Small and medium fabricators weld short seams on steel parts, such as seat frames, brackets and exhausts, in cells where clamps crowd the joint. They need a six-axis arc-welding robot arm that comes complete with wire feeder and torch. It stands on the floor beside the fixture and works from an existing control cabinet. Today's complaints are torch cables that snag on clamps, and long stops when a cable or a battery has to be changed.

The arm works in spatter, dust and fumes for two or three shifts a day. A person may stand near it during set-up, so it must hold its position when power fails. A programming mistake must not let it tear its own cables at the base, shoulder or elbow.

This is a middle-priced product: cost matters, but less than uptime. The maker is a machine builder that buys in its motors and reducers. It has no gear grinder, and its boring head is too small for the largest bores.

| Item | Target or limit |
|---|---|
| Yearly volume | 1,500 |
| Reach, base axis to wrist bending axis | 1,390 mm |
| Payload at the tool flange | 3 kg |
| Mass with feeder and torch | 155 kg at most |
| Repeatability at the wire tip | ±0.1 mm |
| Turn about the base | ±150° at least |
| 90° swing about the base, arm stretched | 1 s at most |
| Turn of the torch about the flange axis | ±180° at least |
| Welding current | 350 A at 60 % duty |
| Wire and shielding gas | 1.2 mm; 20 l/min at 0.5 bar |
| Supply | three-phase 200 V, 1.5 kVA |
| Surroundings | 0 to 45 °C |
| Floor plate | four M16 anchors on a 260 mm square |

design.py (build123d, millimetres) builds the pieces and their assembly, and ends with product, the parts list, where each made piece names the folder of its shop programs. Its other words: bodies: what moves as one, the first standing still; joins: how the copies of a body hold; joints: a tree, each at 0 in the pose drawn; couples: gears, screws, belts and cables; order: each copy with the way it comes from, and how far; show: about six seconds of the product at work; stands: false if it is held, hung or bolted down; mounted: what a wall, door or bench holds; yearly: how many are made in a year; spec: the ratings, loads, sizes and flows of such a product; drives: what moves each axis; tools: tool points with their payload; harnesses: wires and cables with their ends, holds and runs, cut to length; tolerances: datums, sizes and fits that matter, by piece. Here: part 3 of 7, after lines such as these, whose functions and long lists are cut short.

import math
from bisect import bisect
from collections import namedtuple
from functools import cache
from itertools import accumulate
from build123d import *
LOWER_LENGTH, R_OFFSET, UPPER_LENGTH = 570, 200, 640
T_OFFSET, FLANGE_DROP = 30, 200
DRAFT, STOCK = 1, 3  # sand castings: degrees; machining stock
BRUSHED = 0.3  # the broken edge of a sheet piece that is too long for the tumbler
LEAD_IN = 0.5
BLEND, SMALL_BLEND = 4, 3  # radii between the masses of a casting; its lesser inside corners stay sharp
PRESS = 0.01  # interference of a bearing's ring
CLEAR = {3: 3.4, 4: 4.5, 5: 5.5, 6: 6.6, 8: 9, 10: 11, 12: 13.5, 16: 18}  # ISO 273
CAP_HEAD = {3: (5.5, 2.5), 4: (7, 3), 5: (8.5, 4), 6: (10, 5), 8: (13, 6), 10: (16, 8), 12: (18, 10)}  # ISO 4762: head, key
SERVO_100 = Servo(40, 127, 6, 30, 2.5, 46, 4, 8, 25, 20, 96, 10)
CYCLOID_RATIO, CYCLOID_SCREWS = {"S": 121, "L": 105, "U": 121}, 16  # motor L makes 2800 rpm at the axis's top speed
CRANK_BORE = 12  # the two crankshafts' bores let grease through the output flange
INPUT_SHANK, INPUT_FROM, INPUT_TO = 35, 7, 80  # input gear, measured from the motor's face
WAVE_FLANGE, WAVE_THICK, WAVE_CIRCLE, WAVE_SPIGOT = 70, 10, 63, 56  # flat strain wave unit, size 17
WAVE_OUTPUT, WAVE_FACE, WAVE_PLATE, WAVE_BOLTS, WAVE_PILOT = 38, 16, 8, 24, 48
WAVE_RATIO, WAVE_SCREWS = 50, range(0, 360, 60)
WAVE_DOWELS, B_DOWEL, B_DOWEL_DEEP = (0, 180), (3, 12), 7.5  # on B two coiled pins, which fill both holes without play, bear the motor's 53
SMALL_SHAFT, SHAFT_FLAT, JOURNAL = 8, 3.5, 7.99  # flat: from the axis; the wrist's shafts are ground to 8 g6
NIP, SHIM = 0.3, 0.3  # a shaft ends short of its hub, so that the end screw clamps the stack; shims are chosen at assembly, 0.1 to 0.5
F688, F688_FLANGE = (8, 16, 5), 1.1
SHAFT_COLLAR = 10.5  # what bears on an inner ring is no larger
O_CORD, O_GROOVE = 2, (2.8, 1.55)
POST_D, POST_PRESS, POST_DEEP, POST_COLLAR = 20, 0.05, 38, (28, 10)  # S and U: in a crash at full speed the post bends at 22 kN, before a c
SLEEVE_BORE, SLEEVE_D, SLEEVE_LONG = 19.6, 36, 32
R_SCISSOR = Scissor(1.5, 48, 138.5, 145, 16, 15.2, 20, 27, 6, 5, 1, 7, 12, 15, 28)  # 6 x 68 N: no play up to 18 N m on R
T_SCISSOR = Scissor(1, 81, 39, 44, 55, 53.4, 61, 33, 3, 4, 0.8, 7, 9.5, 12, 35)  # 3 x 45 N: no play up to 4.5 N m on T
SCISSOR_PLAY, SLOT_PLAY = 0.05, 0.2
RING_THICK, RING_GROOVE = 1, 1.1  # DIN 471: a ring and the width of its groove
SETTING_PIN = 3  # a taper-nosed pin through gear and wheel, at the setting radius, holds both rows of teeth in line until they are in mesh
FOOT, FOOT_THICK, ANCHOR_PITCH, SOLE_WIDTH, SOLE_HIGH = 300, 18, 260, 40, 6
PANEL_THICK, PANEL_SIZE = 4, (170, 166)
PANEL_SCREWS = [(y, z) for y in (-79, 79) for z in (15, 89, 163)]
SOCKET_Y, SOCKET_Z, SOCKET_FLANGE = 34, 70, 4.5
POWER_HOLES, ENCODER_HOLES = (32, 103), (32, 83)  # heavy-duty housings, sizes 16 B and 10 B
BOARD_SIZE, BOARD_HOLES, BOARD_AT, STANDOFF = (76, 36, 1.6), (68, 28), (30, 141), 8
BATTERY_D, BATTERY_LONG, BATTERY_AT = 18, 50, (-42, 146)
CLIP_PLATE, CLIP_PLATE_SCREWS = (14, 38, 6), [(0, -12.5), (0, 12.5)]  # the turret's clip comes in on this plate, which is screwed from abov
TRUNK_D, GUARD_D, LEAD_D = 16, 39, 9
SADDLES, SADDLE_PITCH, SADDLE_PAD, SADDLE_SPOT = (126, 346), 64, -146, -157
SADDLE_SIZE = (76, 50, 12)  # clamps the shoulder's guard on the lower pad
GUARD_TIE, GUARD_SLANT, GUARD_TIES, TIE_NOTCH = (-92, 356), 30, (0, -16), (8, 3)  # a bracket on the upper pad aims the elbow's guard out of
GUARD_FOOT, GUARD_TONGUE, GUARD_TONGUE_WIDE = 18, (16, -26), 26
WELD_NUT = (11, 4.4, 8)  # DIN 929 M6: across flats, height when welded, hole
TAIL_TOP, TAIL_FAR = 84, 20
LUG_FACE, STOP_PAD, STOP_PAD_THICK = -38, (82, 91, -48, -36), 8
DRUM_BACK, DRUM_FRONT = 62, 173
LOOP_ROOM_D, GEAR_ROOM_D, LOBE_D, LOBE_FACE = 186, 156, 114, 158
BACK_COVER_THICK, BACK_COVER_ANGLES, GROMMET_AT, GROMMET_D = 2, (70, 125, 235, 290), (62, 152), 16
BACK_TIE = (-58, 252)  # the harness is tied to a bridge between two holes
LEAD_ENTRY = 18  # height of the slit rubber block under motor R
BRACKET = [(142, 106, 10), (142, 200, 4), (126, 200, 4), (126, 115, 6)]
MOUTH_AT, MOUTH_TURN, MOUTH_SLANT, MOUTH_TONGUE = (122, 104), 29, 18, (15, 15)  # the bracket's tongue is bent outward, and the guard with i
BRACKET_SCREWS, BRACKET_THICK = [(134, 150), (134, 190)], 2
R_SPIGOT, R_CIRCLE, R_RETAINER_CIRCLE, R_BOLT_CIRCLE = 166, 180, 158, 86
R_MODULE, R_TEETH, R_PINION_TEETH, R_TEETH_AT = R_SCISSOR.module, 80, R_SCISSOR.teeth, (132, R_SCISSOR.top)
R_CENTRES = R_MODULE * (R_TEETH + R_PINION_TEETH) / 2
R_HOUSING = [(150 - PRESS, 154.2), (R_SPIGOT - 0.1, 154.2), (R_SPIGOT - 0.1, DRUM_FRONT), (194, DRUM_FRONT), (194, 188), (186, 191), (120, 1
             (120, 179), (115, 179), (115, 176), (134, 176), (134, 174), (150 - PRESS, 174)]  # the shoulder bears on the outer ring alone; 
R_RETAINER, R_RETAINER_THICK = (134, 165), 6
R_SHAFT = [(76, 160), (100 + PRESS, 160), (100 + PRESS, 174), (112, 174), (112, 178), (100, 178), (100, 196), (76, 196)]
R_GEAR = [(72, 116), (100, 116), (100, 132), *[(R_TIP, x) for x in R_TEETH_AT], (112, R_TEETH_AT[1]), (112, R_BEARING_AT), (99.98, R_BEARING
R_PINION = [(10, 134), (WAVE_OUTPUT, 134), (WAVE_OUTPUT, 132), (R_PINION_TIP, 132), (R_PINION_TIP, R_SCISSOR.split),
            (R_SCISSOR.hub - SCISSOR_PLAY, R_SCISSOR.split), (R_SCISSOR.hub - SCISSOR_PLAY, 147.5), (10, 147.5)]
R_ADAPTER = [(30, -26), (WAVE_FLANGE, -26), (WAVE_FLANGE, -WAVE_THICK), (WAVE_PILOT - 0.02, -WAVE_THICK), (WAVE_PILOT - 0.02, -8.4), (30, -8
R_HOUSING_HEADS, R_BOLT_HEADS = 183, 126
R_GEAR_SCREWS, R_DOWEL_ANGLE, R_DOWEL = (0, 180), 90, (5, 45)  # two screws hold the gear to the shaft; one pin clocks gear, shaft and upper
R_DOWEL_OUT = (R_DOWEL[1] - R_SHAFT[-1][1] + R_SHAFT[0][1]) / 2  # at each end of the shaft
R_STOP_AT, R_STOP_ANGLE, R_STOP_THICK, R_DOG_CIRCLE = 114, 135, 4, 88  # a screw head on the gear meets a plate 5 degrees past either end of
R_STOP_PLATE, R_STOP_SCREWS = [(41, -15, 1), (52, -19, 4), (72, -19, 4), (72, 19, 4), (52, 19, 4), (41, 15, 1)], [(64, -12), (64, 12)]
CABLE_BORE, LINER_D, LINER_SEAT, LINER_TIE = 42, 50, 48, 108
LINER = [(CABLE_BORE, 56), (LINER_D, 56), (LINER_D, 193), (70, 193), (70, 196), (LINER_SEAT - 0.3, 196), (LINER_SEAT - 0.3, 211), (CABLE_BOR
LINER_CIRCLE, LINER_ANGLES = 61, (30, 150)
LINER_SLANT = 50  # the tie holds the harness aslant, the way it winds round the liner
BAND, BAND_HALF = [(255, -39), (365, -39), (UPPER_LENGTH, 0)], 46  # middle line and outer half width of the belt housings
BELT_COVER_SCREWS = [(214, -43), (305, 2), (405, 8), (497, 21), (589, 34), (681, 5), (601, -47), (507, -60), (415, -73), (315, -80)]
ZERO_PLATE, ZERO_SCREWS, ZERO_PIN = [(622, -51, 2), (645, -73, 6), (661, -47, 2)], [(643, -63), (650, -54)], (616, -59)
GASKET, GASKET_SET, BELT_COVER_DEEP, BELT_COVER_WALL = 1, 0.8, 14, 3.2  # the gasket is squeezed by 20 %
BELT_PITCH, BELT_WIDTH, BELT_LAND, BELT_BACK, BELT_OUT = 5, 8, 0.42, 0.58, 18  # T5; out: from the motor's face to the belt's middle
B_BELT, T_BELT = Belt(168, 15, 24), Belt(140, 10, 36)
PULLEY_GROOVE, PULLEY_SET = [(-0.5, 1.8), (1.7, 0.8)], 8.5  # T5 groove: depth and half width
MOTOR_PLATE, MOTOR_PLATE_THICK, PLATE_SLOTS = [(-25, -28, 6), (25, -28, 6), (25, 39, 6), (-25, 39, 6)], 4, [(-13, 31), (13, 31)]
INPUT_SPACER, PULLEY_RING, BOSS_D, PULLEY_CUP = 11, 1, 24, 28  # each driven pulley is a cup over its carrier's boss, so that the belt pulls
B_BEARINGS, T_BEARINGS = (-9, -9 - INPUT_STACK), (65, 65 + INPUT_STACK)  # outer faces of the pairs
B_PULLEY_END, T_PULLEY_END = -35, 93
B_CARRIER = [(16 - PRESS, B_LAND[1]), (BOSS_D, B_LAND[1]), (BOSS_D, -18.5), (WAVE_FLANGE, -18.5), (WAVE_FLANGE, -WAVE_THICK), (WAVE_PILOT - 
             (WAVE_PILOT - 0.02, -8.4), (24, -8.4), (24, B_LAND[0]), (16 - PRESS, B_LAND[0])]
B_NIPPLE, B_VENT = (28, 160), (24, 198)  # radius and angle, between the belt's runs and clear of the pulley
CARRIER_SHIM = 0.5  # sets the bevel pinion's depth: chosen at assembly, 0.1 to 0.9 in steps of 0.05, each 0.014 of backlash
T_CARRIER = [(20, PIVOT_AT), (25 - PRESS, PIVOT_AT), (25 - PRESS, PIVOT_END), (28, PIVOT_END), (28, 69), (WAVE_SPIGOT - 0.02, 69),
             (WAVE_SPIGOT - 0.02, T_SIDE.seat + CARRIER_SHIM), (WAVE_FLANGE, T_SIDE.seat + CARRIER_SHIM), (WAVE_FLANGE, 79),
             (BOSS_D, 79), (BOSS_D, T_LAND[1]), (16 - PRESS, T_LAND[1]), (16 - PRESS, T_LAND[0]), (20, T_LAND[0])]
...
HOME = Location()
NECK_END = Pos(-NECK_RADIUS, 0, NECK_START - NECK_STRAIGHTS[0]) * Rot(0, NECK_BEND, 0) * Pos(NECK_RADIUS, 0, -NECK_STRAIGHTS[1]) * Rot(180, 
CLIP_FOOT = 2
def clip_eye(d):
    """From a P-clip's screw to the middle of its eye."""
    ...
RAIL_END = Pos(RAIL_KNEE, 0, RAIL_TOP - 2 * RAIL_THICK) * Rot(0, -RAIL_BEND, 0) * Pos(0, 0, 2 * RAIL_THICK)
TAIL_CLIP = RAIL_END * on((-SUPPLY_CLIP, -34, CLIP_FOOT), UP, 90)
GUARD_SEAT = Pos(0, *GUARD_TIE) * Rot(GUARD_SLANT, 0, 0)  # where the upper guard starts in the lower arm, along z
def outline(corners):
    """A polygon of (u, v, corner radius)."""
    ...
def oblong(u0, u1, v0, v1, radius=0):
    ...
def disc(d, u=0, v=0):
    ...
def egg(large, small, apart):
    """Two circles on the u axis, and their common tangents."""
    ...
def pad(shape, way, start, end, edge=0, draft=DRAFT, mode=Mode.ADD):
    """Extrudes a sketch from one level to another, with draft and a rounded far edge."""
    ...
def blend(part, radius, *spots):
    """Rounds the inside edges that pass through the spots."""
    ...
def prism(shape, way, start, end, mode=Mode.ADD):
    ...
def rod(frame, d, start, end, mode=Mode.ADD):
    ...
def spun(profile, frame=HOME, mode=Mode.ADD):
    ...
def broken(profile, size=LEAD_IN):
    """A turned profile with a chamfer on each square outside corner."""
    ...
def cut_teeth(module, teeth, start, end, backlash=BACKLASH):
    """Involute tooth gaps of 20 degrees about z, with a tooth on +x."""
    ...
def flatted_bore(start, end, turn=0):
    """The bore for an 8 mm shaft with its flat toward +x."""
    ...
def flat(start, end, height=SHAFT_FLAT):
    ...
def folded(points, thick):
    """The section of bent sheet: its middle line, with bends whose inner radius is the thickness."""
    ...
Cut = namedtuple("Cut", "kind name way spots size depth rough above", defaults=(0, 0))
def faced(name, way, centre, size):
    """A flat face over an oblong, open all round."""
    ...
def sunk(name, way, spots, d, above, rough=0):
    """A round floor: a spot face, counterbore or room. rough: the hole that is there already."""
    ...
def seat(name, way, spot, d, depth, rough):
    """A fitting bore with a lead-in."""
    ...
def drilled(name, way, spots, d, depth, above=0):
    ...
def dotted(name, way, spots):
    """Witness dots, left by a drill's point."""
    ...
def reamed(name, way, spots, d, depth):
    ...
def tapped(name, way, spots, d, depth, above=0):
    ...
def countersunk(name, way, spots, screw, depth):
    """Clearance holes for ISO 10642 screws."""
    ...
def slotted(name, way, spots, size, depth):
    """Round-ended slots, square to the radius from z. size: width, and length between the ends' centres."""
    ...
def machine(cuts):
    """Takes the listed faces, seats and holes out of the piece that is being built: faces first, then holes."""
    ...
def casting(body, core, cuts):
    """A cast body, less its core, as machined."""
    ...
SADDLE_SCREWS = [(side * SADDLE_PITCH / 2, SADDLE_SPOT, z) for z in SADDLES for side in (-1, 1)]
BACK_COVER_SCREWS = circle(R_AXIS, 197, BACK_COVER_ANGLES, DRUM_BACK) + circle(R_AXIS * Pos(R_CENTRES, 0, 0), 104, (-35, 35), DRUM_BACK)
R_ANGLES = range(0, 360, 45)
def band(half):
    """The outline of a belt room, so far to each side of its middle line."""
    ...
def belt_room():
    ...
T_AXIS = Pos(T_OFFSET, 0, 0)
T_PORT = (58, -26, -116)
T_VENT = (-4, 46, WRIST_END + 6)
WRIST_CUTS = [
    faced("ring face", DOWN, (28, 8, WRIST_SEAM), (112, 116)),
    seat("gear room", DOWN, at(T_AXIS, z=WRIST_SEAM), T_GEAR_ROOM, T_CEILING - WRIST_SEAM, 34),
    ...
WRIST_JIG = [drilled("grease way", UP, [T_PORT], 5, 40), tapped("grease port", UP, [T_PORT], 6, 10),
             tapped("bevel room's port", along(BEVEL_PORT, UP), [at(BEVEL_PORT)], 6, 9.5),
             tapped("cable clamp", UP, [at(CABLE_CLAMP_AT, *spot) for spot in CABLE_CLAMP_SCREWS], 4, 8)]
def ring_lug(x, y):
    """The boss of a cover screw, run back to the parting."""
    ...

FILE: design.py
def ring_foot():
    """The outline of the joint between the wrist's ring and its cover."""
    with BuildSketch(mode=Mode.PRIVATE) as sketch:
        add(disc(WRIST_RING[1][0], T_OFFSET))
        add(disc(34, 0, T_SHAFT_Y))
        add([ring_lug(*spot) for spot in T_COVER_SCREWS])
    return sketch.face()


@cache
def wrist_body():
    with BuildPart() as body:
        pad(outline(NEAR_LEG), NEAR, 0, WRIST_NEAR + 3, 2)
        pad(disc(52), NEAR, 0, WRIST_NEAR - 2)
        pad(disc(*LEG_BOSS), NEAR, WRIST_NEAR + 4, WRIST_NEAR + 1, 1)
        pad(outline(WRIST_LUG), NEAR, 0, WRIST_NEAR + 5)
        pad(outline(FAR_HUB), FAR, 0, WRIST_FAR + 2)
        pad(outline(FAR_LEG), FAR, 0, 57, 12)
        spun(WRIST_RING, T_AXIS)
        for x, y in T_COVER_SCREWS:
            prism(ring_lug(x, y), UP, WRIST_RING[0][1], WRIST_SEAM + 14)
        rod(Pos(T_PORT), 13, -30, 0)
        blend(body, SMALL_BLEND, (33, 20, WRIST_RING[-1][1]), (28, -35, WRIST_RING[-1][1]), (35, -16, -66))  # both legs on the ring; the lug
    return body.part


@cache
def wrist_core():
    with BuildPart() as core:
        prism(oblong(*CHEEKS, -120, 60, 4), FORE, -70, 110)
        prism(outline([(-10, -120, 0), (25, -120, 4), (25, -50, 10), (-10, -20, 0)]), FORE, -70, 110)
        prism(oblong(CHEEKS[0], 8, -180, -110), FORE, -70, 10)
        spun(WRIST_RING, T_AXIS, Mode.SUBTRACT)
        rod(Pos(T_PORT), 13, -30, 0, Mode.SUBTRACT)
        spun([(0, -210), (150, -210), (150, WRIST_SEAM - STOCK), (78, WRIST_SEAM - STOCK), (78, -157), (56, -157), (54, -131), (40, -131), (40, -110), (0, -110)], T_AXIS)
    return core.part


def make_wrist_body():
    return casting(wrist_body(), wrist_core(), WRIST_CUTS + WRIST_JIG)


RING_COVER_HEADS = WRIST_SEAM - 17
RING_COVER_CUTS = [
    faced("spigot top", UP, (28, 6, WRIST_SEAM + 3), (112, 112)),
    Cut("spigot", "joint face and spigot", UP, [at(T_AXIS, z=WRIST_SEAM)], T_GEAR_ROOM - 0.02, 0, 140, 3),
    seat("lower bearing", UP, at(T_AXIS, z=WRIST_SEAM + 3), T_LOWER_BEARING[1] - PRESS, 3 + T_LOWER_BEARING[2], 50),
    seat("lower seal", UP, at(T_AXIS, z=WRIST_SEAM - T_LOWER_BEARING[2]), T_LOWER_SEAL[1], 9, 50),
    sunk("flange bore", UP, [at(T_AXIS, z=WRIST_END - 0.5)], 62, 3.5, 50),
    drilled("screw holes", UP, at_z(WRIST_SEAM, T_COVER_SCREWS), CLEAR[4], 18),
    sunk("screw heads", DOWN, at_z(RING_COVER_HEADS, T_COVER_SCREWS), 8, 6),
    sunk("vent screw head", DOWN, [T_VENT], 11, 7),
    tapped("vent", DOWN, [T_VENT], 6, 18)]
T_MARK_WAY = (*polar(1, T_ZERO_ANGLE), 0)
T_MARK = [dotted("zero mark of T", T_MARK_WAY, [at(T_AXIS, *polar(T_ZERO_PAD[0], T_ZERO_ANGLE), WRIST_SEAM - 11)])]


@cache
def ring_cover_body():
    with BuildPart() as body:
        pad(ring_foot(), DOWN, WRIST_SEAM + 2, WRIST_END)
        radius, wide, high = T_ZERO_PAD
        pad(T_AXIS * Rot(0, 0, T_ZERO_ANGLE) * oblong(radius - 6, radius, -wide / 2, wide / 2, 1), DOWN, WRIST_SEAM + 2, WRIST_SEAM - high)
        pad(disc(90, T_OFFSET), UP, WRIST_SEAM + 2, WRIST_SEAM + 5)
        spun([(0, WRIST_END), (58, WRIST_END), (56, WRIST_SEAM + 2), (57, WRIST_SEAM + 5), (0, WRIST_SEAM + 5)], T_AXIS, Mode.SUBTRACT)
    return body.part


def make_ring_cover():
    with BuildPart() as cover:
        add(ring_cover_body())
        machine(RING_COVER_CUTS + T_MARK)
    return cover.part


# ---- Turned pieces of axis R
def round_z(d, angles, z):
    return circle(HOME, d, angles, z)


def slot_length(scissor):
    """Between the centres of a slot's ends: the pin stands just clear of one, the spring seats in the other."""
    return scissor.fitted + scissor.d / 2 + SLOT_PLAY - math.sqrt((scissor.d + SLOT_PLAY) ** 2 - scissor.d ** 2) / 2


def scissor_pins(scissor):
    """Frames on the gear's face, y along the springs."""
    return [Rot(0, 0, (k + 0.5) * 360 / scissor.count) * Pos(scissor.radius, SLOT_PLAY - slot_length(scissor) / 2, scissor.split) for k in range(scissor.count)]


def scissor_springs(scissor):
    return [pin * on((0, scissor.d / 2, scissor.d / 2 + SCISSOR_PLAY), FAR) for pin in scissor_pins(scissor)]


def scissor_turn(scissor):
    return Rot(0, 0, 2 * tooth_play(scissor.module, scissor.teeth))


def scissor_profile(scissor):
    tip = scissor.module * (scissor.teeth + 2)
    return [(scissor.hub, scissor.split), (tip, scissor.split), (tip, scissor.top), (scissor.hub, scissor.top)]


def setting_hole(scissor, way, face):
    """Goes through wheel or gear; the hob is set from it."""
    return reamed("setting pin", way, round_z(2 * scissor.setting, [360 / scissor.count], face), SETTING_PIN, scissor.top - scissor.split + 0.5)


def scissor_cuts(scissor):
    """The wheel's slots, and a window over each pin for the comb that holds the springs short."""
    wheel = scissor_turn(scissor).inverse()
    return [slotted("spring slots", DOWN, circle(wheel, 2 * scissor.radius, scissor.count, scissor.split), (scissor.d + SLOT_PLAY, slot_length(scissor)), scissor.d + 2 * SCISSOR_PLAY),
            drilled("windows for the comb", DOWN, [at(wheel * pin) for pin in scissor_pins(scissor)], scissor.d, scissor.top - scissor.split + 0.5),
            setting_hole(scissor, DOWN, scissor.split)]


def pin_holes(scissor, depth):
    return reamed("spring pins", UP, [at(pin) for pin in scissor_pins(scissor)], scissor.d, depth)


def ring_groove(scissor):
    """From and to, along the hub."""
    return scissor.top + SCISSOR_PLAY, scissor.top + SCISSOR_PLAY + RING_GROOVE


def cut_ring_groove(scissor):
    low, high = ring_groove(scissor)
    spun([(scissor.groove, low), (scissor.ring, low), (scissor.ring, high), (scissor.groove, high)], mode=Mode.SUBTRACT)


R_HOUSING_CUTS = [sunk("screw heads", UP, round_z(R_CIRCLE, R_ANGLES, R_HOUSING_HEADS), 17, 9),
                  drilled("screw holes", UP, round_z(R_CIRCLE, R_ANGLES, R_HOUSING_HEADS), CLEAR[6], 10.5),
                  tapped("retainer screws", DOWN, round_z(R_RETAINER_CIRCLE, 8, R_HOUSING[0][1]), 4, 12)]
R_RETAINER_CUTS = [drilled("screw holes", UP, round_z(R_RETAINER_CIRCLE, 8, R_RETAINER_THICK), CLEAR[4], R_RETAINER_THICK + 1)]
R_MARK = [dotted("zero mark of R", AFT, [(-R_HOUSING[3][0] / 2, 0, DRUM_FRONT + 6)])]
R_DOWELS = [round_z(R_BOLT_CIRCLE, [R_DOWEL_ANGLE], z)[0] for z in (R_SHAFT[0][1], R_SHAFT[-1][1])]
R_SHAFT_CUTS = [drilled("bolt holes", UP, round_z(R_BOLT_CIRCLE, 8, R_SHAFT[-1][1]), CLEAR[5], 37),
                tapped("gear screws", DOWN, round_z(R_BOLT_CIRCLE, R_GEAR_SCREWS, R_SHAFT[0][1]), 5, 13),
                drilled("dowel hole", UP, R_DOWELS[1:], R_DOWEL[0], 37)]
R_DOG = round_z(R_DOG_CIRCLE, [R_STOP_ANGLE + 180], R_GEAR[0][1])
R_GEAR_HOLES = round_z(R_BOLT_CIRCLE, 8, R_BOLT_HEADS) + round_z(R_BOLT_CIRCLE, R_GEAR_SCREWS, R_BOLT_HEADS)
R_GEAR_CUTS = [sunk("bolt heads", DOWN, R_GEAR_HOLES, 9.5, R_BOLT_HEADS - R_GEAR[0][1]),
               drilled("bolt holes", DOWN, R_GEAR_HOLES, CLEAR[5], 35),
               drilled("dowel hole", UP, R_DOWELS[:1], CLEAR[R_DOWEL[0]], R_DOWEL_OUT + 1.5),
               tapped("stop dog", DOWN, R_DOG, 5, 12)]

R_PINION_CUTS = [tapped("output screws", UP, round_z(WAVE_BOLTS, 6, R_SCISSOR.split), 4, 6.5), pin_holes(R_SCISSOR, 7), setting_hole(R_SCISSOR, UP, R_SCISSOR.split),
                 reamed("dowel hole", UP, round_z(WAVE_BOLTS, (0,), R_SCISSOR.split), 3, 5)]
R_ADAPTER_CUTS = [drilled("reducer screws", DOWN, round_z(WAVE_CIRCLE, WAVE_SCREWS, R_ADAPTER[0][1]), CLEAR[3], 17),
                  tapped("motor screws", DOWN, round_z(SERVO_100.circle, 4, R_ADAPTER[0][1]), 4, 12)]
B_CARRIER_CUTS = [drilled("reducer screws", UP, round_z(WAVE_CIRCLE, WAVE_SCREWS, -WAVE_THICK), CLEAR[3], 9),
                  sunk("grease way", UP, [(*polar(B_NIPPLE[0] - 3, B_NIPPLE[1]), -WAVE_THICK - 1.5)], 14, 3.5),
                  tapped("grease port", UP, [(*polar(*B_NIPPLE), -WAVE_THICK - 1.5)], 6, 9),
                  sunk("way to the vent", UP, [(*polar(*B_VENT), -WAVE_THICK - 1.5)], 8, 3.5),
                  tapped("vent", UP, [(*polar(*B_VENT), -WAVE_THICK - 1.5)], 4, 9)]
T_CARRIER_CUTS = [drilled("screw holes", UP, round_z(WAVE_CIRCLE, WAVE_SCREWS, T_CARRIER[8][1]), CLEAR[3], 5)]
TOOL_FLANGE_CUTS = [tapped("tool screws", DOWN, round_z(TOOL_CIRCLE, 6, 0), 4, 10), reamed("dowel hole", DOWN, round_z(TOOL_CIRCLE, (0,), 0), 4, 6),
                    pin_holes(T_SCISSOR, 4.5), setting_hole(T_SCISSOR, DOWN, TOOL_FLANGE[5][1])]
TORCH_MOUNT_CUTS = [sunk("flange screw heads", DOWN, round_z(TOOL_CIRCLE, 6, MOUNT_HEADS), 8, MOUNT_HEADS - MOUNT_SHOULDER),
                    drilled("sensor screws", DOWN, round_z(SENSOR_CIRCLE, SENSOR_ANGLES, SENSOR_TOP), CLEAR[4], SENSOR_HEADS - SENSOR_TOP + 1),
                    drilled("flange screws", UP, round_z(TOOL_CIRCLE, 6, 0), CLEAR[4], 1 - MOUNT_HEADS),
                    drilled("dowel hole", UP, round_z(TOOL_CIRCLE, (0,), 0), 4.1, 6)]
TORCH_MARK = [dotted("zero mark of T", T_MARK_WAY, round_z(MOUNT_D, [T_ZERO_ANGLE], -4))]


def turned_piece(profile, cuts=(), chamfer=LEAD_IN):
    with BuildPart() as piece:
        spun(broken(profile, chamfer))
        machine(cuts)
    return piece.part


def make_roll_bearing_housing():
    return turned_piece(R_HOUSING, R_HOUSING_CUTS + R_MARK)


def retainer_blank():
    return pierced(disc(R_RETAINER[1]), (R_RETAINER[0], [(0, 0)]))


def make_roll_bearing_retainer():
    return plate(retainer_blank(), R_RETAINER_THICK, R_RETAINER_CUTS)


def make_roll_shaft():
    return turned_piece(R_SHAFT, R_SHAFT_CUTS)


def make_roll_gear():
    with BuildPart() as gear:
        spun(broken(R_GEAR))
        machine(R_GEAR_CUTS)
        cut_teeth(R_MODULE, R_TEETH, *R_TEETH_AT)
    return gear.part


def make_roll_pinion():
    with BuildPart() as pinion:
        spun(broken(R_PINION))
        machine(R_PINION_CUTS)
        cut_ring_groove(R_SCISSOR)
        cut_teeth(R_MODULE, R_PINION_TEETH, R_TEETH_AT[0], R_SCISSOR.split)
    return pinion.part


def scissor_wheel(scissor):
    with BuildPart() as wheel:
        spun(broken(scissor_profile(scissor)))
        machine(scissor_cuts(scissor))
        cut_teeth(scissor.module, scissor.teeth, scissor.split, scissor.top)
    return wheel.part


def make_roll_scissor_wheel():
    return scissor_wheel(R_SCISSOR)


def make_twist_scissor_wheel():
    return scissor_wheel(T_SCISSOR)


def coil(spring):
    return make_washer(spring.d - 2 * spring.wire, spring.d, spring.fitted)


def make_roll_scissor_spring():
    return coil(R_SCISSOR)


def make_twist_scissor_spring():
    return coil(T_SCISSOR)


def ring_profile(bore, outside, long):
    return [(bore, 0), (outside, 0), (outside, long), (bore, long)]


POST = [(0, -POST_DEEP), (POST_D + POST_PRESS, -POST_DEEP), *ring_profile(POST_D + POST_PRESS, *POST_COLLAR), (POST_D + POST_PRESS, POST_COLLAR[1] + SLEEVE_LONG), (0, POST_COLLAR[1] + SLEEVE_LONG)]


def make_stop_post():
    return turned_piece(POST, chamfer=1)


def make_roll_motor_adapter():
    return turned_piece(R_ADAPTER, R_ADAPTER_CUTS)


LINER_CUTS = [drilled("holes for the harness's tie", NEAR, [(u, -LINER_D / 2, LINER_TIE + v) for u, v in (polar(side * 4, LINER_SLANT) for side in (-1, 1))], 4, 6),
              drilled("screw holes", UP, round_z(LINER_CIRCLE, LINER_ANGLES, LINER[4][1]), CLEAR[4], 4),
              sunk("notch for the motors' leads", UP, [(0, -32.5, LINER[2][1] - 1)], 14, 13)]


def make_cable_liner():
    return turned_piece(LINER, LINER_CUTS)


# ---- Shafts, carriers and pulleys of B and T
def make_bend_carrier():
    return turned_piece(B_CARRIER, B_CARRIER_CUTS)


def make_twist_carrier():
    return turned_piece(T_CARRIER, T_CARRIER_CUTS)


SHAFT_THREAD = 9
B_SHAFT_FLATS, T_SHAFT_FLATS = [(0, 4.5), (B_SHAFT_LONG - 8.2, B_SHAFT_LONG)], [(0, 11), (T_SHAFT_LONG - 11, T_SHAFT_LONG)]
T_INPUT_FLATS = [(T_BEARINGS[1], T_INPUT[-1][1], SHAFT_FLAT)]
T_INPUT_PIN = [drilled("cross pin", FORE, [(BEVEL_BORE / 2, 0, T_SHAFT_Y + BEVEL_SET)], BEVEL_PIN, BEVEL_BORE + 0.3, 0.1)]
BEARING_SPACER = ring_profile(8.1, SHAFT_COLLAR, INPUT_SPACER)


def shaft_profile(length):
    return [(0, 0), (JOURNAL, 0), (JOURNAL, length), (0, length)]


def shaft_threads(top, bottom=0):
    return [tapped("end screw", way, [(0, 0, z)], 4, SHAFT_THREAD) for way, z in ((UP, top), (DOWN, bottom))]


def flatted_shaft(profile, threads, flats):
    with BuildPart() as shaft:
        spun(broken(profile))
        machine(threads)
        for sizes in flats:
            flat(*sizes)
    return shaft.part


def make_bend_input_shaft():
    return flatted_shaft(shaft_profile(B_SHAFT_LONG), shaft_threads(B_SHAFT_LONG), B_SHAFT_FLATS)


def make_twist_input_shaft():
    return flatted_shaft(T_INPUT, shaft_threads(T_INPUT[-1][1])[:1] + T_INPUT_PIN, T_INPUT_FLATS)


def make_twist_shaft():
    return flatted_shaft(T_SHAFT_PROFILE, shaft_threads(T_SHAFT_LONG - NIP, NIP), T_SHAFT_FLATS)


def make_bearing_spacer():
    return turned_piece(BEARING_SPACER, chamfer=0.2)


PULLEY_FACE = BELT_WIDTH + 2
PULLEY_WIDE = {B_BELT: PULLEY_FACE + 2, T_BELT: PULLEY_FACE}
PULLEY_WEB = {B_BELT: B_BEARINGS[1] - PULLEY_RING - B_PULLEY_END, T_BELT: T_PULLEY_END - PULLEY_RING - T_BEARINGS[1]}


def pulley_profile(belt):
    tip, wide, web = round(2 * (pitch_radius(belt.large) - BELT_LAND), 2), PULLEY_WIDE[belt], PULLEY_WEB[belt]
    return [(7, 0), (tip, 0), (tip, wide), (PULLEY_CUP, wide), (PULLEY_CUP, web), (7, web)]


def belt_grooves(teeth):
    """The grooves of a T5 pulley with a tooth on +x."""
    tip = pitch_radius(teeth) - BELT_LAND
    groove = outline([(tip - deep, side * half, 0) for side in (1, -1) for deep, half in PULLEY_GROOVE[::side]])
    return [Rot(0, 0, (k + 0.5) * 360 / teeth) * groove for k in range(teeth)]


def driven_pulley(belt):
    with BuildPart() as pulley:
        spun(broken(pulley_profile(belt), 0.3))
        flatted_bore(0, PULLEY_WEB[belt])
        extrude(belt_grooves(belt.large), PULLEY_WIDE[belt], dir=UP, mode=Mode.SUBTRACT)
    return pulley.part


def make_bend_pulley():
    return driven_pulley(B_BELT)


def make_twist_pulley():
    return driven_pulley(T_BELT)


def make_twist_pinion():
    with BuildPart() as pinion:
        spun(broken(T_PINION, 0.3))
        flatted_bore(0, T_PINION[-1][1])
        cut_teeth(T_MODULE, T_PINION_TEETH, 0, T_PINION[2][1])
    return pinion.part


def make_tool_flange():
    with BuildPart() as flange:
        spun(broken(TOOL_FLANGE))
        machine(TOOL_FLANGE_CUTS)
        cut_ring_groove(T_SCISSOR)
        cut_teeth(T_MODULE, T_TEETH, TOOL_FLANGE[5][1], TOOL_FLANGE[6][1])
    return flange.part


# ---- Torch
def make_torch_mount():
    return turned_piece(TORCH_MOUNT, TORCH_MOUNT_CUTS + TORCH_MARK)


CLAMP_CUTS = [reamed("bore", UP, [(0, 0, 0)], COLLET_D, CLAMP_SIZE[2] + 1),
              drilled("pinch screw", NEAR, [(PINCH_AT, -CLAMP_SIZE[1] / 2, -CLAMP_SIZE[2] / 2)], CLEAR[5], CLAMP_SIZE[1] / 2),
              tapped("pinch thread", NEAR, [(PINCH_AT, -CLAMP_SIZE[1] / 2, -CLAMP_SIZE[2] / 2)], 5, CLAMP_SIZE[1] + 2)]


def make_neck_clamp():
    long, wide, high = CLAMP_SIZE
    with BuildPart() as clamp:
        prism(oblong(CLAMP_SHIFT - long / 2, CLAMP_SHIFT + long / 2, -wide / 2, wide / 2, 2), DOWN, 0, -high)
        machine(CLAMP_CUTS)
        prism(oblong(-long, 0, -CLAMP_SLIT / 2, CLAMP_SLIT / 2), DOWN, 0, -high, Mode.SUBTRACT)
    return clamp.part


CABLE_CLAMP_CUTS = [reamed("bore", UP, [(0, 0, CABLE_CLAMP_HIGH)], PLUG_STEM, CABLE_CLAMP_HIGH + 1),
                    drilled("screw holes", UP, at_z(CABLE_CLAMP_HIGH, CABLE_CLAMP_SCREWS), CLEAR[4] + 0.5, CABLE_CLAMP_HIGH + 1),  # wide, so that the clamp centres itself on the plug
                    drilled("pinch screw", AFT, [CABLE_PINCH], CLEAR[4], -CABLE_CLAMP[0]), tapped("pinch thread", AFT, [CABLE_PINCH], 4, 32)]


def make_cable_clamp():
    with BuildPart() as clamp:
        prism(oblong(*CABLE_CLAMP, 2), UP, 0, CABLE_CLAMP_HIGH)
        machine(CABLE_CLAMP_CUTS)
        prism(oblong(-CABLE_CLAMP_SLIT / 2, CABLE_CLAMP_SLIT / 2, 0, CABLE_CLAMP[3]), UP, 0, CABLE_CLAMP_HIGH, Mode.SUBTRACT)
    return clamp.part


def swan_neck(outside, bore, start, beyond):
    """A tube along the neck's middle line, from a height under the flange to so far past the neck's end."""
    with BuildPart(mode=Mode.PRIVATE) as tube:
        with BuildLine(Plane.XZ) as path:
            stem = Line((0, start), (0, NECK_START - NECK_STRAIGHTS[0]))
            bend = JernArc(stem @ 1, stem % 1, NECK_RADIUS, -NECK_BEND)
            Line(bend @ 1, bend @ 1 + (bend % 1) * (NECK_STRAIGHTS[1] + beyond))
        with BuildSketch(Plane.XY.offset(start)):
            Circle(outside / 2)
            Circle(bore / 2, mode=Mode.SUBTRACT)
        sweep(path=path.line)
    return tube.part


INDEX_HOLE = [reamed("index pin", AFT, [(-NECK_D / 2, 0, INDEX_AT)], INDEX_PIN[0], NECK_WALL + 0.3)]  # the pressed pin shuts it


def make_torch_neck():
    with BuildPart() as neck:
        add(swan_neck(NECK_D, NECK_D - 2 * NECK_WALL, NECK_START, 0))
        chamfer(neck.faces().sort_by(Axis.Z)[-1].outer_wire().edges(), LEAD_IN)
        rod(NECK_END, 8, -10, 0, Mode.SUBTRACT)  # M8 x 1
        machine(INDEX_HOLE)
    return neck.part


TIP_HOLDER_CUTS = [Cut("dot", "hole for the pin spanner", FAR, [(0, TIP_HOLDER[3][0] / 2, TIP_HOLDER[4][1] / 2)], 5, 2),
                   drilled("gas holes", FAR, [(0, 4.5, 47)], 2, 9)]


def make_tip_holder():
    with BuildPart() as holder:
        spun(broken(TIP_HOLDER))
        rod(HOME, 6, 49, 58, Mode.SUBTRACT)  # M6 for the contact tip
        spun([(6.4, -2), (9, -2), (9, 0), (6.4, 0)], mode=Mode.SUBTRACT)  # thread relief
        spun([(10.4, 15), (13, 15), (13, 17), (10.4, 17)], mode=Mode.SUBTRACT)  # relief of the sleeve's thread
        machine(TIP_HOLDER_CUTS)
    return holder.part


def make_nozzle_sleeve():
    with BuildPart() as sleeve:  # a wearing part, bought like the contact tip
        spun(broken(NOZZLE_SLEEVE, 0.3))
        rod(HOME, 12, 15, 31, Mode.SUBTRACT)  # M12 x 1
    return sleeve.part


def make_nozzle():
    with BuildPart() as nozzle:
        spun(broken(NOZZLE, 0.3))
        rod(HOME, 15, 34, 46, Mode.SUBTRACT)  # M15 x 1
    return nozzle.part


# ---- Sheet and plate; each blank is the outline that the laser cuts
def pierced(shape, *holes):
    """An outline with round holes, given as (diameter, spots)."""
    with BuildSketch(mode=Mode.PRIVATE) as blank:
        add(shape)
        for d, spots in holes:
            with Locations(*[spot[:2] for spot in spots]):
                Circle(d / 2, mode=Mode.SUBTRACT)
    return blank.face()


def plate(blank, thick, cuts=()):
    with BuildPart() as piece:
        extrude(blank, thick, dir=UP)
        machine(cuts)
    return piece.part


SOCKETS = [(-SOCKET_Y, SOCKET_Z), (SOCKET_Y, SOCKET_Z)]
SOCKET_HOLES = (POWER_HOLES, ENCODER_HOLES)
SOCKET_SCREWS = [spot for socket, holes in zip(SOCKETS, SOCKET_HOLES) for spot in grid(socket, holes)]
PANEL_CUTS = [tapped(name, UP, at_z(PANEL_THICK, spots), size, PANEL_THICK + 2) for name, spots, size in
              (("sockets", SOCKET_SCREWS, 4), ("standoffs", grid(BOARD_AT, BOARD_HOLES), 3), ("battery clip", [(BATTERY_AT[0], BATTERY_AT[1] - clip_eye(BATTERY_D)[0])], 4))]


def connector_plate_blank():
    with BuildSketch() as blank:
        add(pierced(oblong(-PANEL_SIZE[0] / 2, PANEL_SIZE[0] / 2, SOLE_HIGH, SOLE_HIGH + PANEL_SIZE[1], 6), (CLEAR[5], PANEL_SCREWS)))
        for socket, (wide, long) in zip(SOCKETS, SOCKET_HOLES):
            with Locations(socket):
                RectangleRounded(wide + 3, long - 17, 2, mode=Mode.SUBTRACT)
    return blank.face()


def make_connector_plate():
    return plate(connector_plate_blank(), PANEL_THICK, PANEL_CUTS)


CLIP_PLATE_CUTS = [tapped(name, UP, at_z(CLIP_PLATE[2], spots), size, CLIP_PLATE[2] + 2) for name, spots, size in (("clip", [(0, 0)], 6), ("turret", CLIP_PLATE_SCREWS, 5))]


def clip_plate_blank():
    wide, long, _ = CLIP_PLATE
    return oblong(-wide / 2, wide / 2, -long / 2, long / 2, 3)


def make_clip_plate():
    return plate(clip_plate_blank(), CLIP_PLATE[2], CLIP_PLATE_CUTS)


def make_battery_board():
    long, wide, thick = BOARD_SIZE
    return plate(pierced(oblong(-long / 2, long / 2, -wide / 2, wide / 2), (3.2, grid((0, 0), BOARD_HOLES))), thick)


SADDLE_CUTS = [tapped("screws", NEAR, [(side * SADDLE_PITCH / 2, 0, SADDLE_SIZE[2] / 2) for side in (-1, 1)], 6, 16)]


def guard_saddle_blank():
    half, high = SADDLE_SIZE[0] / 2, SADDLE_SIZE[1]
    with BuildSketch() as blank:
        add(outline([(-half, 0, 1), (half, 0, 1), (half, high, 26), (-half, high, 26)]))
        SlotCenterToCenter(GUARD_D - 4, GUARD_D, rotation=90, mode=Mode.SUBTRACT)  # nips the guard by 2
    return blank.face()


def make_guard_saddle():
    return plate(guard_saddle_blank(), SADDLE_SIZE[2], SADDLE_CUTS)


GUARD_TONGUE_LINE = [at(GUARD_SEAT, 0, -(GUARD_D + BRACKET_THICK) / 2, z)[1:] for z in GUARD_TONGUE]
GUARD_BRACKET_LINE = [*[(SADDLE_PAD + BRACKET_THICK / 2, z) for z in (SADDLES[1] - GUARD_FOOT / 2, GUARD_TONGUE_LINE[0][1])], *GUARD_TONGUE_LINE]
WELD_NUTS = [(x, SADDLE_PAD + BRACKET_THICK, z) for x, _, z in SADDLE_SCREWS[2:]]


def make_guard_bracket():
    half, (wide, deep) = GUARD_TONGUE_WIDE / 2, TIE_NOTCH
    with BuildPart() as bracket:
        prism(folded(GUARD_BRACKET_LINE, BRACKET_THICK), FORE, -half, half)
        with BuildSketch(Plane(on((0, SADDLE_PAD, SADDLES[1]), FAR))):
            RectangleRounded(SADDLE_SIZE[0], GUARD_FOOT, GUARD_FOOT / 3)
        extrude(amount=BRACKET_THICK)
        with Locations(*[GUARD_SEAT * Pos(side * half, -GUARD_D / 2, z) for side in (-1, 1) for z in GUARD_TIES]):
            Box(2 * deep, 3 * BRACKET_THICK, wide, mode=Mode.SUBTRACT)
        machine([drilled("weld nuts", FAR, WELD_NUTS, WELD_NUT[2], BRACKET_THICK)])
    return bracket.part


BRACKET_LINE = [(x, z + BRACKET_THICK / 2) for x, z in (polar(MOUTH_TONGUE[0], 180 - MOUTH_SLANT), (0, 0), (100, 0))]


def harness_bracket_outline(tongue):
    """About the bend, with a tongue so long toward -x."""
    frame = Pos(*MOUTH_AT) * Rot(0, 0, MOUTH_TURN)
    tip = [(*at(frame, -tongue, side * MOUTH_TONGUE[1] / 2)[:2], 0) for side in (1, -1)]
    return frame.inverse() * pierced(outline([*BRACKET, *tip]), (CLEAR[4], BRACKET_SCREWS))


def make_harness_bracket():
    with BuildPart() as bracket:
        prism(folded(BRACKET_LINE, BRACKET_THICK), FAR, -100, 100)
        prism(harness_bracket_outline(MOUTH_TONGUE[0]), UP, 0, MOUTH_TONGUE[0], Mode.INTERSECT)
    return bracket.part


# The elbow's back is shut by two plates. Their seam runs through every opening, so that each comes off past feeder, motor and cables
MOTOR_WINDOW = SERVO_100.side / 2 + 1
ENTRY = (R_CENTRES - MOTOR_WINDOW, R_CENTRES + MOTOR_WINDOW, -MOTOR_WINDOW - LEAD_ENTRY, -MOTOR_WINDOW)
BACK_SEAM = [(-12, -120), (-12, 0), (12, 0), (12, GROMMET_AT[1] - R_OFFSET), (ENTRY[0], GROMMET_AT[1] - R_OFFSET), (ENTRY[0], 0), (170, 0), (170, -120)]


def back_plates():
    with BuildSketch(mode=Mode.PRIVATE) as blank:
        add(pierced(egg(207, LOBE_D, R_CENTRES), (LINER_D + 3, [(0, 0)]), (GROMMET_D, [(GROMMET_AT[0], GROMMET_AT[1] - R_OFFSET)]),
                    (CLEAR[4], [(y, z - R_OFFSET) for _, y, z in BACK_COVER_SCREWS] + [(BACK_TIE[0] + k, BACK_TIE[1] - R_OFFSET - k) for k in (-3.5, 3.5)])))
        add(oblong(*ENTRY[:3], MOTOR_WINDOW), mode=Mode.SUBTRACT)
    return blank.face()


def back_cover_blank():
    with BuildSketch() as blank:
        add(back_plates())
        Polygon(*BACK_SEAM[::-1], align=None, mode=Mode.SUBTRACT)
    return blank.face()


def lower_back_cover_blank():
    with BuildSketch() as blank:
        add(back_plates())
        Polygon(*[(y + 0.3 * (1 if y != 12 else -1), z - 0.3) for y, z in BACK_SEAM[::-1]], align=None, mode=Mode.INTERSECT)
    return blank.face()


def make_lower_back_cover():
    return plate(lower_back_cover_blank(), BACK_COVER_THICK)


def make_back_cover():
    return plate(back_cover_blank(), BACK_COVER_THICK)


MOTOR_PLATE_CUTS = [tapped("motor screws", UP, round_z(SERVO_100.circle, 4, MOTOR_PLATE_THICK), 4, MOTOR_PLATE_THICK + 2)]


def motor_plate_blank():
    with BuildSketch() as blank:
        add(pierced(outline(MOTOR_PLATE), (SERVO_100.pilot + 0.3, [(0, 0)])))
        with Locations(*PLATE_SLOTS):  # the belt is tensioned along these
            SlotCenterToCenter(5, CLEAR[4], mode=Mode.SUBTRACT)
    return blank.face()


def make_motor_plate():
    return plate(motor_plate_blank(), MOTOR_PLATE_THICK, MOTOR_PLATE_CUTS)


def carrier_shim_blank():
    return pierced(disc(WAVE_FLANGE), (WAVE_SPIGOT + 0.4, [(0, 0)]), (CLEAR[3] + 0.2, round_z(WAVE_CIRCLE, WAVE_SCREWS, 0)))


def make_carrier_shim():
    return plate(carrier_shim_blank(), CARRIER_SHIM)


def gasket_blank():
    with BuildSketch() as blank:
        add(pierced(band(BAND_HALF + 0.4), (4.3, BELT_COVER_SCREWS)))
        add(belt_room(), mode=Mode.SUBTRACT)
    return blank.face()


def make_gasket():
    return plate(gasket_blank(), GASKET)


def roll_stop_blank():
    return pierced(outline(R_STOP_PLATE), (CLEAR[6], R_STOP_SCREWS))


def make_roll_stop():
    return plate(roll_stop_blank(), R_STOP_THICK)


def zero_plate_blank():
    return pierced(outline(ZERO_PLATE), (CLEAR[4], ZERO_SCREWS))


def make_zero_plate():
    return plate(zero_plate_blank(), BRACKET_THICK)


def stop_pad_blank():
    return oblong(*STOP_PAD, 2)


def make_stop_pad():
    return plate(stop_pad_blank(), STOP_PAD_THICK)


RAIL_UNDER = RAIL_TOP - RAIL_THICK
STAND = [(STAND_BACK, RAIL_UNDER, 1), (STAND_BACK, STAND_NOSE, 3), (STAND_HEEL, TAIL_TOP, 3), (STAND_FRONT, TAIL_TOP, 1), (STAND_FRONT, RAIL_UNDER, 1)]
STAND_CUTS = [drilled("spare holes", UP, at_z(STAND_THICK, STAND_HOLES), 7, STAND_THICK + 1),
              drilled("stand screws", FAR, [(x, RAIL_UNDER, STAND_THICK / 2) for x, _ in STAND_SCREWS], CLEAR[6], RAIL_UNDER - TAIL_TOP + 1),
              tapped("rail screw", FAR, [(x, RAIL_UNDER, STAND_THICK / 2) for x, _ in RAIL_SCREWS], 6, 15)]

RAIL_LINE = [(RAIL_FRONT, RAIL_TOP - RAIL_THICK / 2), (RAIL_KNEE - 1.5 * RAIL_THICK * math.tan(math.radians(RAIL_BEND / 2)), RAIL_TOP - RAIL_THICK / 2),
             at(RAIL_END, -RAIL_TAIL, 0, -RAIL_THICK / 2)[::2]]
RAIL_CUTS = [countersunk("stand screws", UP, at_z(RAIL_TOP, STAND_SCREWS + RAIL_SCREWS), 6, RAIL_THICK + 1),  # flush, to keep the gap under the insulated deck
             tapped("deck screws", UP, at_z(RAIL_TOP, SPACERS), 6, RAIL_THICK + 2), tapped("clip screw", along(TAIL_CLIP, UP), [at(TAIL_CLIP, z=-CLIP_FOOT)], 6, RAIL_THICK + 2)]
DECK_MIDDLE = DECK_TOP - DECK_THICK / 2
DECK_LINE = [(DECK_BACK, DECK_MIDDLE), (DECK_KNEE, DECK_MIDDLE), (DECK_KNEE + polar(DECK_LIP, DECK_BEND)[0], DECK_MIDDLE - polar(DECK_LIP, DECK_BEND)[1])]
SHIELD_LINE = [(x + i * SHIELD_THICK / 2, z + k * SHIELD_THICK / 2) for x, z, i, k in
               ((DECK_BACK, DECK_TOP, 0, 1), (SHIELD_FRONT, DECK_TOP, -1, 1), (SHIELD_FRONT, SHIELD_TOP, -1, -1), (SHIELD_BACK, SHIELD_TOP, 1, -1), (SHIELD_BACK, SHIELD_END, 1, 0))]
STRIP_HOLES = [(STRIP_AT[0], STRIP_AT[1] + side * STRIP_SCREWS / 2) for side in (-1, 1)]
SHIELD_CUTS = [drilled("foot screws", DOWN, at_z(DECK_TOP, SHIELD_SCREWS), CLEAR[4], SHIELD_THICK),
               drilled("gas fitting", FORE, [(SHIELD_FRONT, *VALVE_AT)], VALVE_HOLE, SHIELD_THICK),
               drilled("leads", FORE, [(SHIELD_FRONT, *LEAD_HOLE)], LEAD_HOLE_D, SHIELD_THICK),
               *[drilled("wire conduit", way, [(x, 0, WIRE_HEIGHT)], LEAD_HOLE_D, SHIELD_THICK) for way, x in ((FORE, SHIELD_FRONT), (AFT, SHIELD_BACK))],
               drilled("terminal strip", AFT, [(SHIELD_BACK, *spot) for spot in STRIP_HOLES], CLEAR[4], SHIELD_THICK)]


def feeder_stand_blank():
    return outline(STAND)


def make_feeder_stand():
    return plate(feeder_stand_blank(), STAND_THICK, STAND_CUTS)


def cut_edges(sheet, thick):
    """The edges round a bent blank, on both its sides."""
    across = [edge for edge in sheet.edges() if math.isclose(edge.length, thick, abs_tol=0.001)]
    return [edge for face in sheet.faces() if any(edge in across for edge in face.edges()) for edge in face.edges() if edge not in across]


def make_feeder_rail():
    with BuildPart() as rail:
        prism(folded(RAIL_LINE, RAIL_THICK), FAR, -RAIL_HALF, RAIL_HALF)
        chamfer(cut_edges(rail, RAIL_THICK), BRUSHED)
        machine(RAIL_CUTS)
    return rail.part


def deck_notch():
    return outline([*[(*corner, 0) for corner in DECK_NOTCH], *[(DECK_BACK, y, 0) for _, y in DECK_NOTCH[::-1]]])


def make_feeder_deck():
    with BuildPart() as deck:
        prism(folded(DECK_LINE, DECK_THICK), FAR, *DECK_SIDES)
        prism(deck_notch(), DOWN, DECK_TOP, DECK_TOP - DECK_THICK, Mode.SUBTRACT)
        chamfer(cut_edges(deck, DECK_THICK), BRUSHED)
        machine([drilled(name, UP, at_z(DECK_TOP, spots), d, DECK_THICK) for name, spots, d in DECK_HOLES])
    return deck.part


def make_terminal_shield():
    with BuildPart() as shield:
        prism(folded(SHIELD_LINE, SHIELD_THICK), FAR, *SHIELD_SIDES)
        prism(oblong(SHIELD_SIDES[0], DECK_NOTCH[1][1], DECK_TOP, SHIELD_NOTCH), FORE, DECK_BACK, SHIELD_FRONT, Mode.SUBTRACT)
        prism(oblong(*SHIELD_ARCH[:2], DECK_TOP, SHIELD_ARCH[2]), FORE, DECK_BACK, SHIELD_FRONT, Mode.SUBTRACT)
        machine(SHIELD_CUTS)
    return shield.part


def make_insulating_washer():
    return turned_piece(ring_profile(*INSULATOR), chamfer=0.3)


def make_insulating_spacer():
    return turned_piece(SPACER, chamfer=0.3)


# ---- Bought: motors and reducers
def socket_spots(servo):
    """Mouths of a motor's power and encoder sockets, which look toward its flange."""
    return [(servo.side / 2 + servo.plug / 2 + 2, side * (servo.plug / 2 + 2), -servo.mouth) for side in (-1, 1)]


@cache
def make_servo(servo):
    half, stack = servo.side / 2, round(0.82 * servo.length)
    with BuildPart() as case:
        prism(oblong(-half, half, -half, half, half / 5), DOWN, 0, -stack)
        with Locations(*round_z(servo.circle + half / 3, 4, -servo.flange)):  # room for the screws
            Cylinder(CAP_HEAD[servo.screw][0] / 2 + 0.5 + half / 6, stack, align=(Align.CENTER, Align.CENTER, Align.MAX), mode=Mode.SUBTRACT)
        pad(disc(1.7 * half), DOWN, -stack, -servo.length, half / 6)  # encoder
        rod(HOME, servo.pilot - 0.02, 0, servo.pilot_high)
        pad(oblong(0.7 * half, half + servo.plug + 3, -servo.plug - 2, servo.plug + 2, 2), DOWN, -servo.mouth, -servo.mouth - servo.plug - 2, 1, 0)
        with Locations(*round_z(servo.circle, 4, -servo.flange)):
            Cylinder(CAP_HEAD[servo.screw][0] / 2 + 0.3, servo.length, align=(Align.CENTER, Align.CENTER, Align.MAX), mode=Mode.SUBTRACT)
        for spot, share in zip(socket_spots(servo), (0.8, 0.5)):
            rod(Pos(spot), share * servo.plug, -2, 0, Mode.SUBTRACT)
        spun([(d + 0.04 * (d > 0) + (d == servo.rotor), z + gap) for (d, z), gap in zip(rotor_profile(servo), (-0.1, -0.1, -0.1, -0.1, 0.1, 0.1, 0, 0))], mode=Mode.SUBTRACT)
        machine([drilled("screw holes", UP, round_z(servo.circle, 4, 0), CLEAR[servo.screw], servo.flange)])
    return case.part


def key_section(servo, over=0):
    wide, high = (6, 2.5) if servo.shaft > 17 else (5, 2)  # DIN 6885
    return oblong(0, servo.shaft / 2 + high + over, -wide / 2, wide / 2)


def rotor_profile(servo):
    end, back, front = (-round(share * servo.length) for share in (0.9, 0.6, 0.15))
    return [(0, end), (servo.shaft, end), (servo.shaft, back), (servo.rotor, back), (servo.rotor, front), (servo.shaft, front), (servo.shaft, servo.shaft_long), (0, servo.shaft_long)]


@cache
def make_servo_rotor(servo):
    with BuildPart() as rotor:
        spun(broken(rotor_profile(servo)))
        if servo.shaft == SMALL_SHAFT:
            flat(4, servo.shaft_long)
        else:
            prism(key_section(servo), UP, 12, servo.shaft_long - 2)
        rod(HOME, 4 if servo.shaft == SMALL_SHAFT else 5, servo.shaft_long - 14, servo.shaft_long, Mode.SUBTRACT)
    return rotor.part


def face_groove(size):
    """Mean diameter of the O-ring in a reducer's output face."""
    return size.output - 8


@cache
def make_cycloid_case(size):
    bore, pins, spigot, root = size.output + 0.05, size.spigot - 12, size.spigot - 0.03, size.spigot - 2 * O_GROOVE[1]
    with BuildPart() as case:
        spun([(bore, -size.back), (spigot - 2, -size.back), (spigot, 1 - size.back), (spigot, -6 - O_GROOVE[0] / 2), (root, -6 - O_GROOVE[0] / 2), (root, O_GROOVE[0] / 2 - 6),
              (spigot, O_GROOVE[0] / 2 - 6), (spigot, 0), (size.flange, 0), (size.flange, size.thick), (size.spigot - 2, size.thick), (size.spigot - 2, size.front),
              (bore, size.front), (bore, size.thick), (pins, size.thick), (pins, 0), (bore, 0)])
        machine([drilled("screw holes", DOWN, round_z(size.circle, CYCLOID_SCREWS, 0), CLEAR[size.screw], size.thick)])
    return case.part


@cache
def make_cycloid_output(size):
    d, discs, back = size.output - 0.03, size.spigot - 13, -size.back - 7
    with BuildPart() as carrier:
        spun([(INPUT_SHANK + 3, back), (d, back), (d, 0.05), (discs, 0.05), (discs, size.thick - 0.05), (d, size.thick - 0.05), (d, size.face - LEAD_IN), (d - 1, size.face),
              (0, size.face), (0, 32), (23, 32), (23, -9), (INPUT_SHANK + 3, -9)])
        inner, outer = face_groove(size) - O_GROOVE[0], face_groove(size) + O_GROOVE[0]
        spun([(inner, size.face - O_GROOVE[1]), (outer, size.face - O_GROOVE[1]), (outer, size.face), (inner, size.face)], mode=Mode.SUBTRACT)
        machine([drilled("threads", UP, round_z(size.bolt_circle, bolt_groups(size), size.face), size.bolt, 24),
                 drilled("crank bores", UP, round_z(crank_circle(size), (90, 270), size.face), CRANK_BORE, size.face - back)])
    return carrier.part


@cache
def make_input_gear(servo):
    with BuildPart() as gear:
        spun(broken([(servo.shaft, INPUT_FROM), (INPUT_SHANK, INPUT_FROM), (INPUT_SHANK, 40), (INPUT_SHANK - 3, 44), (14, 44), (14, 66), (21, 66), (21, INPUT_TO),
                     (CLEAR[5], INPUT_TO), (CLEAR[5], servo.shaft_long), (servo.shaft, servo.shaft_long)]))
        prism(key_section(servo, 0.3), UP, INPUT_FROM, servo.shaft_long, Mode.SUBTRACT)
        cut_teeth(1.5, 12, 66, INPUT_TO)
    return gear.part


@cache
def make_wave_housing():
    with BuildPart() as housing:
        spun([(43.2, -8), (WAVE_PILOT, -8), (WAVE_PILOT, -WAVE_THICK), (WAVE_FLANGE, -WAVE_THICK), (WAVE_FLANGE, 0), (WAVE_SPIGOT - 0.02, 0), (WAVE_SPIGOT - 0.02, 11.5),
              (WAVE_SPIGOT - 1, 12), (WAVE_OUTPUT + 0.5, 12), (WAVE_OUTPUT + 0.5, 11), (49.05, 11), (49.05, 6), (43.2, 6)])
        machine([drilled("screw holes", UP, round_z(WAVE_CIRCLE, WAVE_SCREWS, 0), CLEAR[3], WAVE_THICK)])
    return housing.part


@cache
def make_flexspline():
    with BuildPart() as cup:
        spun([(41.6, -7.5), (43, -7.5), (43, 6.05), (49, 6.05), (49, 10.95), (WAVE_OUTPUT - 0.02, 10.95), (WAVE_OUTPUT - 0.02, WAVE_FACE - LEAD_IN), (WAVE_OUTPUT - 1, WAVE_FACE),
              (0, WAVE_FACE), (0, WAVE_PLATE), (41.6, WAVE_PLATE)])
        machine([drilled("screw holes", UP, round_z(WAVE_BOLTS, 6, WAVE_FACE), CLEAR[4], WAVE_FACE - WAVE_PLATE), drilled("dowel holes", UP, round_z(WAVE_BOLTS, WAVE_DOWELS, WAVE_FACE), B_DOWEL[0], 5)])
    return cup.part


@cache
def make_wave_generator():
    with BuildPart() as plug:
        spun([(CLEAR[4], -9), (10.5, -9), (10.5, -7.5), (41.2, -7.5), (41.2, -1), (37, -1), (37, -3), (32, -3), (32, -1), (14, -1), (14, 2), (CLEAR[4], 2)])
        flatted_bore(-9, -1)
    return plug.part


# ---- Bought: bearings, seals, belts and bevel gears
def ring_sizes(size):
    """Where a bearing's inner ring ends, and the depth of its raceway."""
    d, outside, width = size
    return round(d + 0.33 * (outside - d), 1), min(0.2 * (outside - d), 0.35 * width)


@cache
def make_inner_ring(size):
    (d, _, width), (land, race) = size, ring_sizes(size)
    with BuildPart() as ring:
        spun(broken([(d, 0), (land, 0), (land, width / 2 - race), (land + 2 * race, width / 2 - 0.3), (land + 2 * race, width / 2 + 0.3), (land, width / 2 + race), (land, width), (d, width)], 0.3))
    return ring.part


@cache
def make_outer_ring(size):
    (_, d, width), (land, race) = size, ring_sizes(size)
    land += 0.06
    outside = [(d + 2, 0), (d + 2, F688_FLANGE), (d, F688_FLANGE)] if size == F688 else [(d, 0)]
    with BuildPart() as ring:
        spun(broken([(land, 0), *outside, (d, width), (land, width), (land, width / 2 + race), (land + 2 * race, width / 2 + 0.3), (land + 2 * race, width / 2 - 0.3), (land, width / 2 - race)], 0.3))
    return ring.part


@cache
def make_shaft_seal(size):
    d, outside, width = size  # DIN 3760; the open side faces +z
    shape = [(1 - 2 * LEAD_IN / (outside - d), 0), (1, 0.1), (1, 0.9), (0.9, 1), (0.72, 1), (0.72, 0.28), (0.35, 0.28), (0.4, 0.9), (0.22, 0.92), (0, 0.72), (0.2, 0.28), (0.22, 0)]
    with BuildPart() as seal:
        spun([(d + a * (outside - d), b * width) for a, b in shape])
    return seal.part


def make_end_cap():
    d, width = END_CAP
    with BuildPart() as cap:
        spun([(0, 0), (d, 0), (d, 1 - width), (d - 1, -width), (d - 4, -width), (d - 4, -2), (0, -2)])
    return cap.part


@cache
def make_o_ring(mean, cord=O_CORD):
    with BuildPart() as ring:
        Torus(mean / 2, cord / 2)
    return ring.part
